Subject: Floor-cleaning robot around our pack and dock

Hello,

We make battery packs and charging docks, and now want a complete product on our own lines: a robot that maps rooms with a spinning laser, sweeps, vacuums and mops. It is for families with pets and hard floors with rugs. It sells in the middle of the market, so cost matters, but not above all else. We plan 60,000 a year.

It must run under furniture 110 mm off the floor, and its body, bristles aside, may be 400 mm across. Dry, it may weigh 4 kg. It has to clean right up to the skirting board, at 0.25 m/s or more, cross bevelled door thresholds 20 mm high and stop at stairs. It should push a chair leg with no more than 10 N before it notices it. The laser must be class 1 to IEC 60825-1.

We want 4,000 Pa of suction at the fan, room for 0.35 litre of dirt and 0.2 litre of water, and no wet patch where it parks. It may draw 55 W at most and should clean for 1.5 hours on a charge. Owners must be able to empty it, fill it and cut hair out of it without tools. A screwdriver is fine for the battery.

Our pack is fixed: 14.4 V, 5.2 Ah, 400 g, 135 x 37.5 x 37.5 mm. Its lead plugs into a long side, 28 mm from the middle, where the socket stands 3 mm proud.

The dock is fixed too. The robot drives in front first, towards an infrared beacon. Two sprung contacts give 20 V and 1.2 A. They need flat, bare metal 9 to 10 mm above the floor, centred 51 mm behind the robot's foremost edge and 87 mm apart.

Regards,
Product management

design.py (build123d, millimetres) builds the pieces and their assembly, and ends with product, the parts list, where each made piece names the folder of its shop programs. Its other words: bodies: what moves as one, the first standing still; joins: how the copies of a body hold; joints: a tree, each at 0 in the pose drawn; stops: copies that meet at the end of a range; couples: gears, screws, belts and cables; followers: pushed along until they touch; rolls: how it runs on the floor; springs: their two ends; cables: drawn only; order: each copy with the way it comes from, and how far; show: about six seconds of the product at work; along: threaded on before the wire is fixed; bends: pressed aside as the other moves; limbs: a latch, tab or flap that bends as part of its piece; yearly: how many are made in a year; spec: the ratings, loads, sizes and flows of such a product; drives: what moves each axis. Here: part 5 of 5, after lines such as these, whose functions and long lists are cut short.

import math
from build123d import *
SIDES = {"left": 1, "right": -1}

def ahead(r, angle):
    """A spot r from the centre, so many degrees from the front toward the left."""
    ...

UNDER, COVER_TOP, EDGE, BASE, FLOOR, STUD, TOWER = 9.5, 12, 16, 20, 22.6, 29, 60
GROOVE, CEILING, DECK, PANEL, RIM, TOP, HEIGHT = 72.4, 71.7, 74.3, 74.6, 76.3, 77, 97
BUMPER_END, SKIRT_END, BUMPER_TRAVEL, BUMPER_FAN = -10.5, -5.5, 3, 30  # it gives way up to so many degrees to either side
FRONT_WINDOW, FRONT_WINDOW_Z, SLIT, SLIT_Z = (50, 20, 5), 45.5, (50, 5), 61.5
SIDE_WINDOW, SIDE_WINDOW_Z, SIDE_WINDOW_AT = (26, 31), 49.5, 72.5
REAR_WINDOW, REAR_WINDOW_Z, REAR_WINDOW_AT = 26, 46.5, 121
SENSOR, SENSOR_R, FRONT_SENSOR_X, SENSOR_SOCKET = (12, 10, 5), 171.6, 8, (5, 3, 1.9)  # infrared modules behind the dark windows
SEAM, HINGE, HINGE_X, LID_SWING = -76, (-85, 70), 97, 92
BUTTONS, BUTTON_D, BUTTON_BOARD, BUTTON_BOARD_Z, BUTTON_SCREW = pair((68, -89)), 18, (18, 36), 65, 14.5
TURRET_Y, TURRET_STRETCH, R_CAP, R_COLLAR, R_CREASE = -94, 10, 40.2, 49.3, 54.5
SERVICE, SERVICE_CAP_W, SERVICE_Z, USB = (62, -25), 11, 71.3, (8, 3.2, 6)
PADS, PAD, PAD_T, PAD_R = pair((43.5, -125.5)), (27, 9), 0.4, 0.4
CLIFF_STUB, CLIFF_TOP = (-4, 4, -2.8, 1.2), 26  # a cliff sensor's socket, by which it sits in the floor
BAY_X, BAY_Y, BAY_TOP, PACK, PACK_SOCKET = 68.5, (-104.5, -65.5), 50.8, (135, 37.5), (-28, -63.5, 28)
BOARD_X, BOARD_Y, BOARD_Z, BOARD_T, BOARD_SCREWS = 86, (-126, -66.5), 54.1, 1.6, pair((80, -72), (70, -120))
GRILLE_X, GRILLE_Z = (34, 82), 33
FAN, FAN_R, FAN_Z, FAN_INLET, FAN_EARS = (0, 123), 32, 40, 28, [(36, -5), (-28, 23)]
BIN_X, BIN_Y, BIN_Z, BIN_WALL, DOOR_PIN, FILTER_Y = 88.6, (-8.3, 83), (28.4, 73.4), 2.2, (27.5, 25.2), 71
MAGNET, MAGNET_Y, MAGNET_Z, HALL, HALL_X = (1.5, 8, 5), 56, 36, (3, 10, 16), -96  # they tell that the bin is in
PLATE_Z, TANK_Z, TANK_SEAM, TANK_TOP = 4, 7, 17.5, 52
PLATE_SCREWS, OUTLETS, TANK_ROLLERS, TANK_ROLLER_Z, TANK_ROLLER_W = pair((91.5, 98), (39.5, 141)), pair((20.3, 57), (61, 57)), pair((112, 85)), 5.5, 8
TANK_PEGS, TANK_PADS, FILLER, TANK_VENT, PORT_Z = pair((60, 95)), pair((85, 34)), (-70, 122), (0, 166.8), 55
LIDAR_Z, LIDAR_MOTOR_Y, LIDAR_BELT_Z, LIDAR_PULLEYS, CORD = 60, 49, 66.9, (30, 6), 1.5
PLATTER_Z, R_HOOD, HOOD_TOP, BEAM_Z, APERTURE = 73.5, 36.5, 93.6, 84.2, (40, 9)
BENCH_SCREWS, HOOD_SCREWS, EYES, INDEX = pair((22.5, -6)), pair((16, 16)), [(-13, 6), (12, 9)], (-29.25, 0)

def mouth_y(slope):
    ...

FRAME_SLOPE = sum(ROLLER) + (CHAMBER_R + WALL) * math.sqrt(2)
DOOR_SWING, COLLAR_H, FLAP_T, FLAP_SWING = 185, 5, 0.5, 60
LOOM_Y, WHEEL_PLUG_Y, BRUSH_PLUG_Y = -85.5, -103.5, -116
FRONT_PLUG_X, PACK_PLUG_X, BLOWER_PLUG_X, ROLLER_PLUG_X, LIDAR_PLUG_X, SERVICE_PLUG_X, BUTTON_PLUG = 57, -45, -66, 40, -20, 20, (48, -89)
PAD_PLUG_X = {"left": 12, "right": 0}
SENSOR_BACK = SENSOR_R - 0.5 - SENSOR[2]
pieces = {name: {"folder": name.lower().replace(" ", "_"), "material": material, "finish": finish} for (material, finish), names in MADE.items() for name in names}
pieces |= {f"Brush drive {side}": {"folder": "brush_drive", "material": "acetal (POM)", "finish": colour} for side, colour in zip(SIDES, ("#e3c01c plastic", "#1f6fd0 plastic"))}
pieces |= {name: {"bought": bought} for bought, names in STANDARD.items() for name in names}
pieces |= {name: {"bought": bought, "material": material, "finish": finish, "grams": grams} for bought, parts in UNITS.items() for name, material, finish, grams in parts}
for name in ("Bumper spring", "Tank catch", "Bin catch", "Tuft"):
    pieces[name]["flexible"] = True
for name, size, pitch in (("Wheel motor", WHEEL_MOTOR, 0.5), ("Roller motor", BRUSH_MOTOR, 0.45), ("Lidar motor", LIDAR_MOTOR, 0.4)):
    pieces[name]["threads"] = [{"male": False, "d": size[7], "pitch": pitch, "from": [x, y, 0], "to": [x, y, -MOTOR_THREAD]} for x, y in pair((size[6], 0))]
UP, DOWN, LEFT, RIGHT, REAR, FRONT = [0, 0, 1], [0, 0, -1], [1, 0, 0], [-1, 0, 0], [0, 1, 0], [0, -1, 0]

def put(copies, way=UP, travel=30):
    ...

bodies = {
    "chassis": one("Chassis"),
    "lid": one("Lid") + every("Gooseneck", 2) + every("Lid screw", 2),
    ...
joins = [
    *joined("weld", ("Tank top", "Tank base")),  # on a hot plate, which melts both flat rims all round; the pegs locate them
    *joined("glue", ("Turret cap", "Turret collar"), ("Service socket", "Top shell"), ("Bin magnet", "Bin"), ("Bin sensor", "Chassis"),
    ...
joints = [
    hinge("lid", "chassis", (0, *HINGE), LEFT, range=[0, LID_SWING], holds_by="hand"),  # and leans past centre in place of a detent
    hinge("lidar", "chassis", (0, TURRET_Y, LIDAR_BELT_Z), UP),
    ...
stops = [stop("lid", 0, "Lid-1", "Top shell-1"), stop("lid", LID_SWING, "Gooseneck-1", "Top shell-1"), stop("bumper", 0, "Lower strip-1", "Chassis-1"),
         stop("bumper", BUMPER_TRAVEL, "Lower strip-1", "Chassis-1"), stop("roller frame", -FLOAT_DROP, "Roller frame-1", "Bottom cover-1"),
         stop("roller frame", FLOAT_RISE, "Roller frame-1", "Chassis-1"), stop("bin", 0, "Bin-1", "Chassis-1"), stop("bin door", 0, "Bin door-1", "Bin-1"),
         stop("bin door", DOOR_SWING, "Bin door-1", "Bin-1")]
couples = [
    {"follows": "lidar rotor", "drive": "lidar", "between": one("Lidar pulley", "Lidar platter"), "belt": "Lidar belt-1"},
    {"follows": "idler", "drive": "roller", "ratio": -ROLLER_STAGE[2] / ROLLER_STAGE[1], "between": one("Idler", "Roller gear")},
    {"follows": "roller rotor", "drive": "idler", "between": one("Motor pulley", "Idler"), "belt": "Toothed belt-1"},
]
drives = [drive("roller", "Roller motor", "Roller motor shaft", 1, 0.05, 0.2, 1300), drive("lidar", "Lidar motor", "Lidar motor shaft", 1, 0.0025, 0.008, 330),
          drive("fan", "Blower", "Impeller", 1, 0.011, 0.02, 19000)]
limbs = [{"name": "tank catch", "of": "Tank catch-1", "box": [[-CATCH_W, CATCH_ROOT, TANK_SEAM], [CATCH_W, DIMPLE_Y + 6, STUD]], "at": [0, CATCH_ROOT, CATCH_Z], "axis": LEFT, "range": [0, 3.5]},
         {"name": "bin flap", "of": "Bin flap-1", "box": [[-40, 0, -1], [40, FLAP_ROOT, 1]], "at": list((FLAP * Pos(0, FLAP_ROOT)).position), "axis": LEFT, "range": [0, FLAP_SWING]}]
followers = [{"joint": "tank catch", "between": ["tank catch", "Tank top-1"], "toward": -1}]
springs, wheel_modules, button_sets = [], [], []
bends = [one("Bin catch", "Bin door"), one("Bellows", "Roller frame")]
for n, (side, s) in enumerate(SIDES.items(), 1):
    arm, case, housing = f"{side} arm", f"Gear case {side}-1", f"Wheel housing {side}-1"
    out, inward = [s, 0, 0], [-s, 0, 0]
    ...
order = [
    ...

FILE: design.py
    put("@tank", REAR, 160),
]


def lead(d, colour, *way):
    """A cable along straight runs with round corners. A body's name holds for the corners after it."""
    corners, body = [], "chassis"
    for step in way:
        if isinstance(step, str):
            body = step
        else:
            corners.append((body, Vector(step)))
    runs = [(b - a).normalized() for (_, a), (_, b) in zip(corners, corners[1:])]
    through = [(*corners[0], runs[0])]
    for (body, corner), before, after in zip(corners[1:], runs, runs[1:]):
        tangent = 3.5 * d * math.tan(math.radians(before.get_angle(after)) / 2)
        through += [(body, corner - before * tangent, before), (body, corner + after * tangent, after)]
    through.append((*corners[-1], runs[-1]))
    return {"d": d, "finish": f"{colour} plastic", "through": [[body, [round(v, 2) for v in at], [round(v, 3) for v in run]] for body, at, run in through]}


def twin(d, colours, apart, *way):
    """Two cores side by side; apart leads from the second to the first."""
    return [lead(d, colour, *[step if isinstance(step, str) else Vector(step) + Vector(apart) * s / 2 for step in way]) for colour, s in zip(colours, (1, -1))]


def on_side(s, *way):
    """A way that is given for the left side, on side s."""
    return [step if isinstance(step, str) else (s * step[0], *step[1:]) for step in way]


LIVE, FLAT, LOOM_X, LOOM_TURN = ("red", "black"), (0.65, -0.65, 0), 90.4, -65
PLUG_Z, LOW_PLUG_Z, FRONT_EDGE, REAR_EDGE = BOARD_Z + BOARD_T + 2.4, BOARD_Z + BOARD_T + 1.2, *BOARD_Y
LOOP_Z, SOCKET_Z = 64.8, SENSOR[1] / 2 - SENSOR_SOCKET[1]


def loom(pin):
    """From a pin of the side loom's socket, past the lid's gooseneck."""
    y, z = LOOM_Y + 1.25 * pin, PLUG_Z + 3 + 1.3 * (3 - pin) / 2
    return [(BOARD_X, y, PLUG_Z), (LOOM_X, y, PLUG_Z), (LOOM_X, LOOM_TURN, z)]


def hairpin(pin):
    """From a pin of the lidar's socket, through the loop that lets the top be lifted."""
    out, back, far = LIDAR_PLUG_X + pin, LIDAR_PLUG_X - 14 - pin, pin - 20.5
    return [(out, REAR_EDGE, LOW_PLUG_Z), (out, far, LOW_PLUG_Z), (back, far, LOW_PLUG_Z), (back, -36, LOW_PLUG_Z)]


# Rails: CELLS 14.4 V from the pack through a 7.5 A fuse; VBAT, 6 A for all drives, behind a main switch that the power button turns on and the controller holds;
# DOCK 20 V, 1.2 A from the pads to a charger of 16.8 V and 1 A, which needs no controller; +5V, 2 A from a step-down converter on VBAT or DOCK; +3V3, 0.8 A from a regulator.
# Wheel motors: a DRV8871 bridge each on VBAT, which limits them to 0.9 A and the wheels to 0.8 N m; two wires each, and a four-core lead from the encoder to timer inputs.
# Roller motor: a DRV8871 on VBAT, which limits it to 3.5 A, with a shunt for the controller and a plug of 6.5 A; two wires.
# Side brush motors (0.6 A stalled): low-side MOSFETs on VBAT, each with a shunt for the controller and a resettable fuse of 0.2 A; two wires each.
# Blower (2.5 A): its own driver on VBAT, with a speed input and a tacho output; four wires.
# Lidar motor and pump: low-side MOSFETs on +5V. Ranging module: switched +5V through the two coils, and a serial line by infrared. Index sensor: a timer input.
# Cliff, wall, dock, bumper and bin sensors and the drop switches: +3V3 and inputs of the controller, by a front and a side loom on each side; each infrared sensor has its own plug.
# Buttons: inputs and lamp outputs, four-core leads. The power button, a dropped wheel, a cliff or a missing bin turns the drivers off. Loudspeaker: amplifier on +5V.
# Service socket: USB to the mapping processor.
cables = [
    *[lead(2, colour, (PACK_SOCKET[0] + pin, *PACK_SOCKET[1:]), (PACK_SOCKET[0] + pin, -50, PACK_SOCKET[2]), (PACK_PLUG_X + pin, -50, PLUG_Z), (PACK_PLUG_X + pin, REAR_EDGE, PLUG_Z))
      for colour, pin in (("red", 3), ("white", 0), ("black", -3))],
    *[lead(1.3, colour, (x, REAR_EDGE, PLUG_Z), (x, -50, PLUG_Z), (-95.9, -30, z), (-95.9, 90.1, z), (-32, 90.1, z), (-30, 112, z), (-17.9, 116.6, z))
      for colour, x, z in [(colour, BLOWER_PLUG_X + 3.75 - 2.5 * k, 65.9 - 1.35 * k) for k, colour in enumerate(("black", "red", "blue", "yellow"))]],
    lead(1.2, "red", (ROLLER_PLUG_X + 1, REAR_EDGE, PLUG_Z), (ROLLER_PLUG_X + 1, -61, PLUG_Z), (33, -46, 56), "roller frame", (34, -39.9, 61.9), (42.2, -39.9, 61.9)),
    lead(1.2, "black", (ROLLER_PLUG_X - 1, REAR_EDGE, PLUG_Z), (ROLLER_PLUG_X - 1, -61, PLUG_Z), (31, -55, 50), "roller frame", (34, -51.7, 44), (42.2, -51.7, 47.7)),
    *[lead(1, colour, *hairpin(3 + s / 2)[:3], (LIDAR_PLUG_X - 17 - s / 2, -42 - s / 2, 58.6), (-9 - s / 2, -59 - s / 2, 58.6), (-0.5 - s / 2, TURRET_Y + 2, 57.6), (-s / 2, TURRET_Y, LIDAR_Z - 0.5))
      for colour, s in zip(LIVE, (1.1, -1.1))],
    *twin(1, LIVE, (1.1, 0, 0), "lidar", (0, TURRET_Y, PLATTER_Z + 1), (0, TURRET_Y, 82), (0, TURRET_Y + 4.5, 82)),
    lead(1, "grey", *hairpin(0.5)[:3], (LIDAR_PLUG_X - 14.5, -56, LOW_PLUG_Z), (INDEX[0], -66, 58), (INDEX[0], TURRET_Y + 2, 57.8), (INDEX[0], TURRET_Y, LIDAR_Z - 0.6)),
    *[lead(1, colour, *hairpin(-pin), (-22, y, 50), (-17, y - 4, 40), (x, y - 4, 40), (x, TURRET_Y + LIDAR_MOTOR_Y, 45.4)) for colour, pin, x, y in (("red", 2, 8.1, -46.5), ("black", 3, -8.1, -45))],
    lead(1.2, "grey", (SERVICE_PLUG_X, REAR_EDGE, LOW_PLUG_Z), (SERVICE_PLUG_X, -16.4, LOW_PLUG_Z), (78, -16.4, 56), (78, SERVICE[1], 56), (*SERVICE, 56), (*SERVICE, SERVICE_Z - USB[2])),
    lead(1.2, "grey", *on_side(-1, *loom(-3), (104.9, LOOM_TURN, 65.9), (104.9, MAGNET_Y - 8, 65.9), (-HALL_X + 0.5, MAGNET_Y, 53), (-HALL_X + 0.5, MAGNET_Y, FLOOR + HALL[2]))),
    *twin(0.9, LIVE, FLAT, *loom(-4), (104.9, LOOM_TURN, 65.9), (104.9, 56, 65.9), (113, 65, 55), (113, 65, STUD + 7.5)),
    *twin(0.9, ("yellow", "green"), FLAT, *loom(-2), (104.9, LOOM_TURN, 64.5), (104.9, 52, 64.5), (129.8, 57, 55), (129.8, 57, FLOOR + 5.5)),
]

for side, s in SIDES.items():
    cables += [
        *[lead(1.3, colour, *on_side(s, (BOARD_X, WHEEL_PLUG_Y + pin, PLUG_Z), (93.5, WHEEL_PLUG_Y + pin, PLUG_Z), (93.5, -99 + pin, 41 + pin), (97.8, -72, 44 + pin), f"{side} arm",
                                     (97.8, -62.7, 43.1 + pin))) for colour, pin in (("red", -1.5), ("black", 0), ("grey", 1.5))],
        *[lead(1.2, colour, *on_side(s, (BOARD_X, BRUSH_PLUG_Y + pin, PLUG_Z), (92, BRUSH_PLUG_Y + pin, PLUG_Z), (97, -103 + pin, 64.7), (x, -93.5, 65.5), (x, -93.5, FLOOR + 38.3)))
          for colour, pin, x in (("red", 1, 105.5), ("black", -1, 117.5))],
        lead(1.3, "red" if s > 0 else "black", *on_side(s, (*PADS[0], UNDER + 0.2), (*PADS[0], 44)), (PAD_PLUG_X[side], -143, 44), (PAD_PLUG_X[side], -141, LOW_PLUG_Z),
             (PAD_PLUG_X[side], FRONT_EDGE, LOW_PLUG_Z)),
        *twin(0.9, ("white", "black"), FLAT, *on_side(s, (*BUTTON_PLUG, BOARD_Z + BOARD_T), (*BUTTON_PLUG, LOOP_Z), (BUTTON_PLUG[0], -124, LOOP_Z), (39.4, -124, LOOP_Z), (39.4, -68, LOOP_Z),
                                                      (55, -68, LOOP_Z), (55, BUTTON_PLUG[1], 62.6), (61.5, BUTTON_PLUG[1], 62.6), (63.5, BUTTON_PLUG[1], BUTTON_BOARD_Z))),
        lead(1.2, "grey", *on_side(s, (FRONT_PLUG_X - 3, FRONT_EDGE, PLUG_Z), (FRONT_PLUG_X - 3, -145, PLUG_Z), (32, -149, 50), (FRONT_SENSOR_X, -148, FRONT_WINDOW_Z + SOCKET_Z + 1), "bumper",
                                   (FRONT_SENSOR_X, -SENSOR_BACK - SENSOR_SOCKET[2], FRONT_WINDOW_Z + SOCKET_Z + 1))),
        lead(1.2, "grey", *on_side(s, (FRONT_PLUG_X, FRONT_EDGE, PLUG_Z), (FRONT_PLUG_X, -143, PLUG_Z), (50, -146, 45), (36.2, -148.8, 42), (36.2, -148.8, CLIFF_TOP - 3))),
        lead(1.2, "grey", *on_side(s, (FRONT_PLUG_X + 3, FRONT_EDGE, PLUG_Z), (FRONT_PLUG_X + 3, -134.5, PLUG_Z), (64, -134.5, 45), (64, -134.5, STUD + 6))),
        lead(1.2, "grey", *on_side(s, *loom(0), (104.8, LOOM_TURN, 63.1), (104.8, 68, 63.1), (107, 76, 68.6), (*ahead(SENSOR_R - 4.6, REAR_WINDOW_AT), 68.6),
                                   (*ahead(SENSOR_R - 4.6, REAR_WINDOW_AT), REAR_WINDOW_Z + SOCKET_Z))),
        *twin(0.9, ("blue", "black"), (0, 0, 0.95), *on_side(s, *loom(1), (102, LOOM_TURN, 62.5), (102, -35, 65.2), (115.7, -35, 65.2))),
        lead(1.2, "grey", *on_side(s, *loom(2), (147, -67, 62.8), (155.6, -45, 63), (155.9, -13, 63), (155.9, -13, CLIFF_TOP - 3))),
        lead(1.2, "grey", *on_side(s, *loom(4), (104.8, LOOM_TURN, 61.6), (104.8, 50, 61.6), (121.5, 53.2, 50), (121.5, 53.2, CLIFF_TOP - 3))),
        lead(1.2, "grey", *on_side(s, *loom(3), (147, -68.5, 61.5), (155, -57, 65), "bumper", (*ahead(SENSOR_R - 4.6, SIDE_WINDOW_AT), 63),
                                   (*ahead(SENSOR_R - 4.6, SIDE_WINDOW_AT), SIDE_WINDOW_Z + SOCKET_Z))),
    ]


RUN = 400


def sweeping(turns):
    return {"roller": 480 * turns, "left brush": 240 * turns, "right brush": 240 * turns, "lidar": 360 * turns, "fan": 720 * turns}


product = {
    "name": "Lidar robot vacuum and mop",
    "yearly": 60000,
    "pieces": pieces,
    "bodies": bodies,
    "joins": joins,
    "joints": joints,
    "stops": stops,
    "couples": couples,
    "limbs": limbs,
    "followers": followers,
    "bends": bends,
    "springs": springs,
    "drives": drives,
    "rolls": {"along": FRONT, "wheels": [["left wheel", "Tyre-1"], ["right wheel", "Tyre-2"], ["caster roller", "Caster roller-1"]]},
    "cables": cables,
    "order": order,
    "show": [
        {"move": {"right button": 0.3}, "seconds": 0.2},
        {"move": {"right button": 0, **sweeping(0.5)}, "seconds": 0.4},
        {"move": {"roll": RUN, **sweeping(3)}, "seconds": 2.2, "steady": True},
        {"move": {"bumper": BUMPER_TRAVEL, "roll": RUN + BUMPER_TRAVEL, **sweeping(3.2)}, "seconds": 0.2},
        {"move": {"bumper": 0, "roll": RUN / 2, **sweeping(4.5)}, "seconds": 1},
        {"move": {"lid": LID_SWING}, "seconds": 1},
        {"move": {"bin": 80}, "seconds": 1},
    ],
    "spec": {"size": [350, 350, HEIGHT], "grams": 3600, "volts": 14.4, "watts": 55, "run_hours": 1.5,
             "loads": [{"joint": "lid", "newtons": 11}],  # a harder push on the open lid's edge tips the robot over
             # The air's way, from the roller through the flap to the filter's paper, and from there through louvres of 3 to the exhaust's open-cell foam
             "flows": [{"of": "air", "bar": 0.04, "in": [0, mouth_y(FRAME_SLOPE - 1.4), 28], "out": [0, FILTER_Y - 10, 50], "open": {"bin flap": FLAP_SWING}, "bore": 9},
                       {"of": "air", "bar": 0.04, "in": [-sum(GRILLE_X) / 2, BIN_Y[1], FAN_Z + 5], "out": [-120, 80, FAN_Z], "bore": 2.5},
                       *[{"of": "water", "bar": 0.05, "in": [*FILLER, TANK_Z + 5], "out": [*spot, PLATE_Z + 1.5], "bore": 1.2} for spot in OUTLETS]]},
}
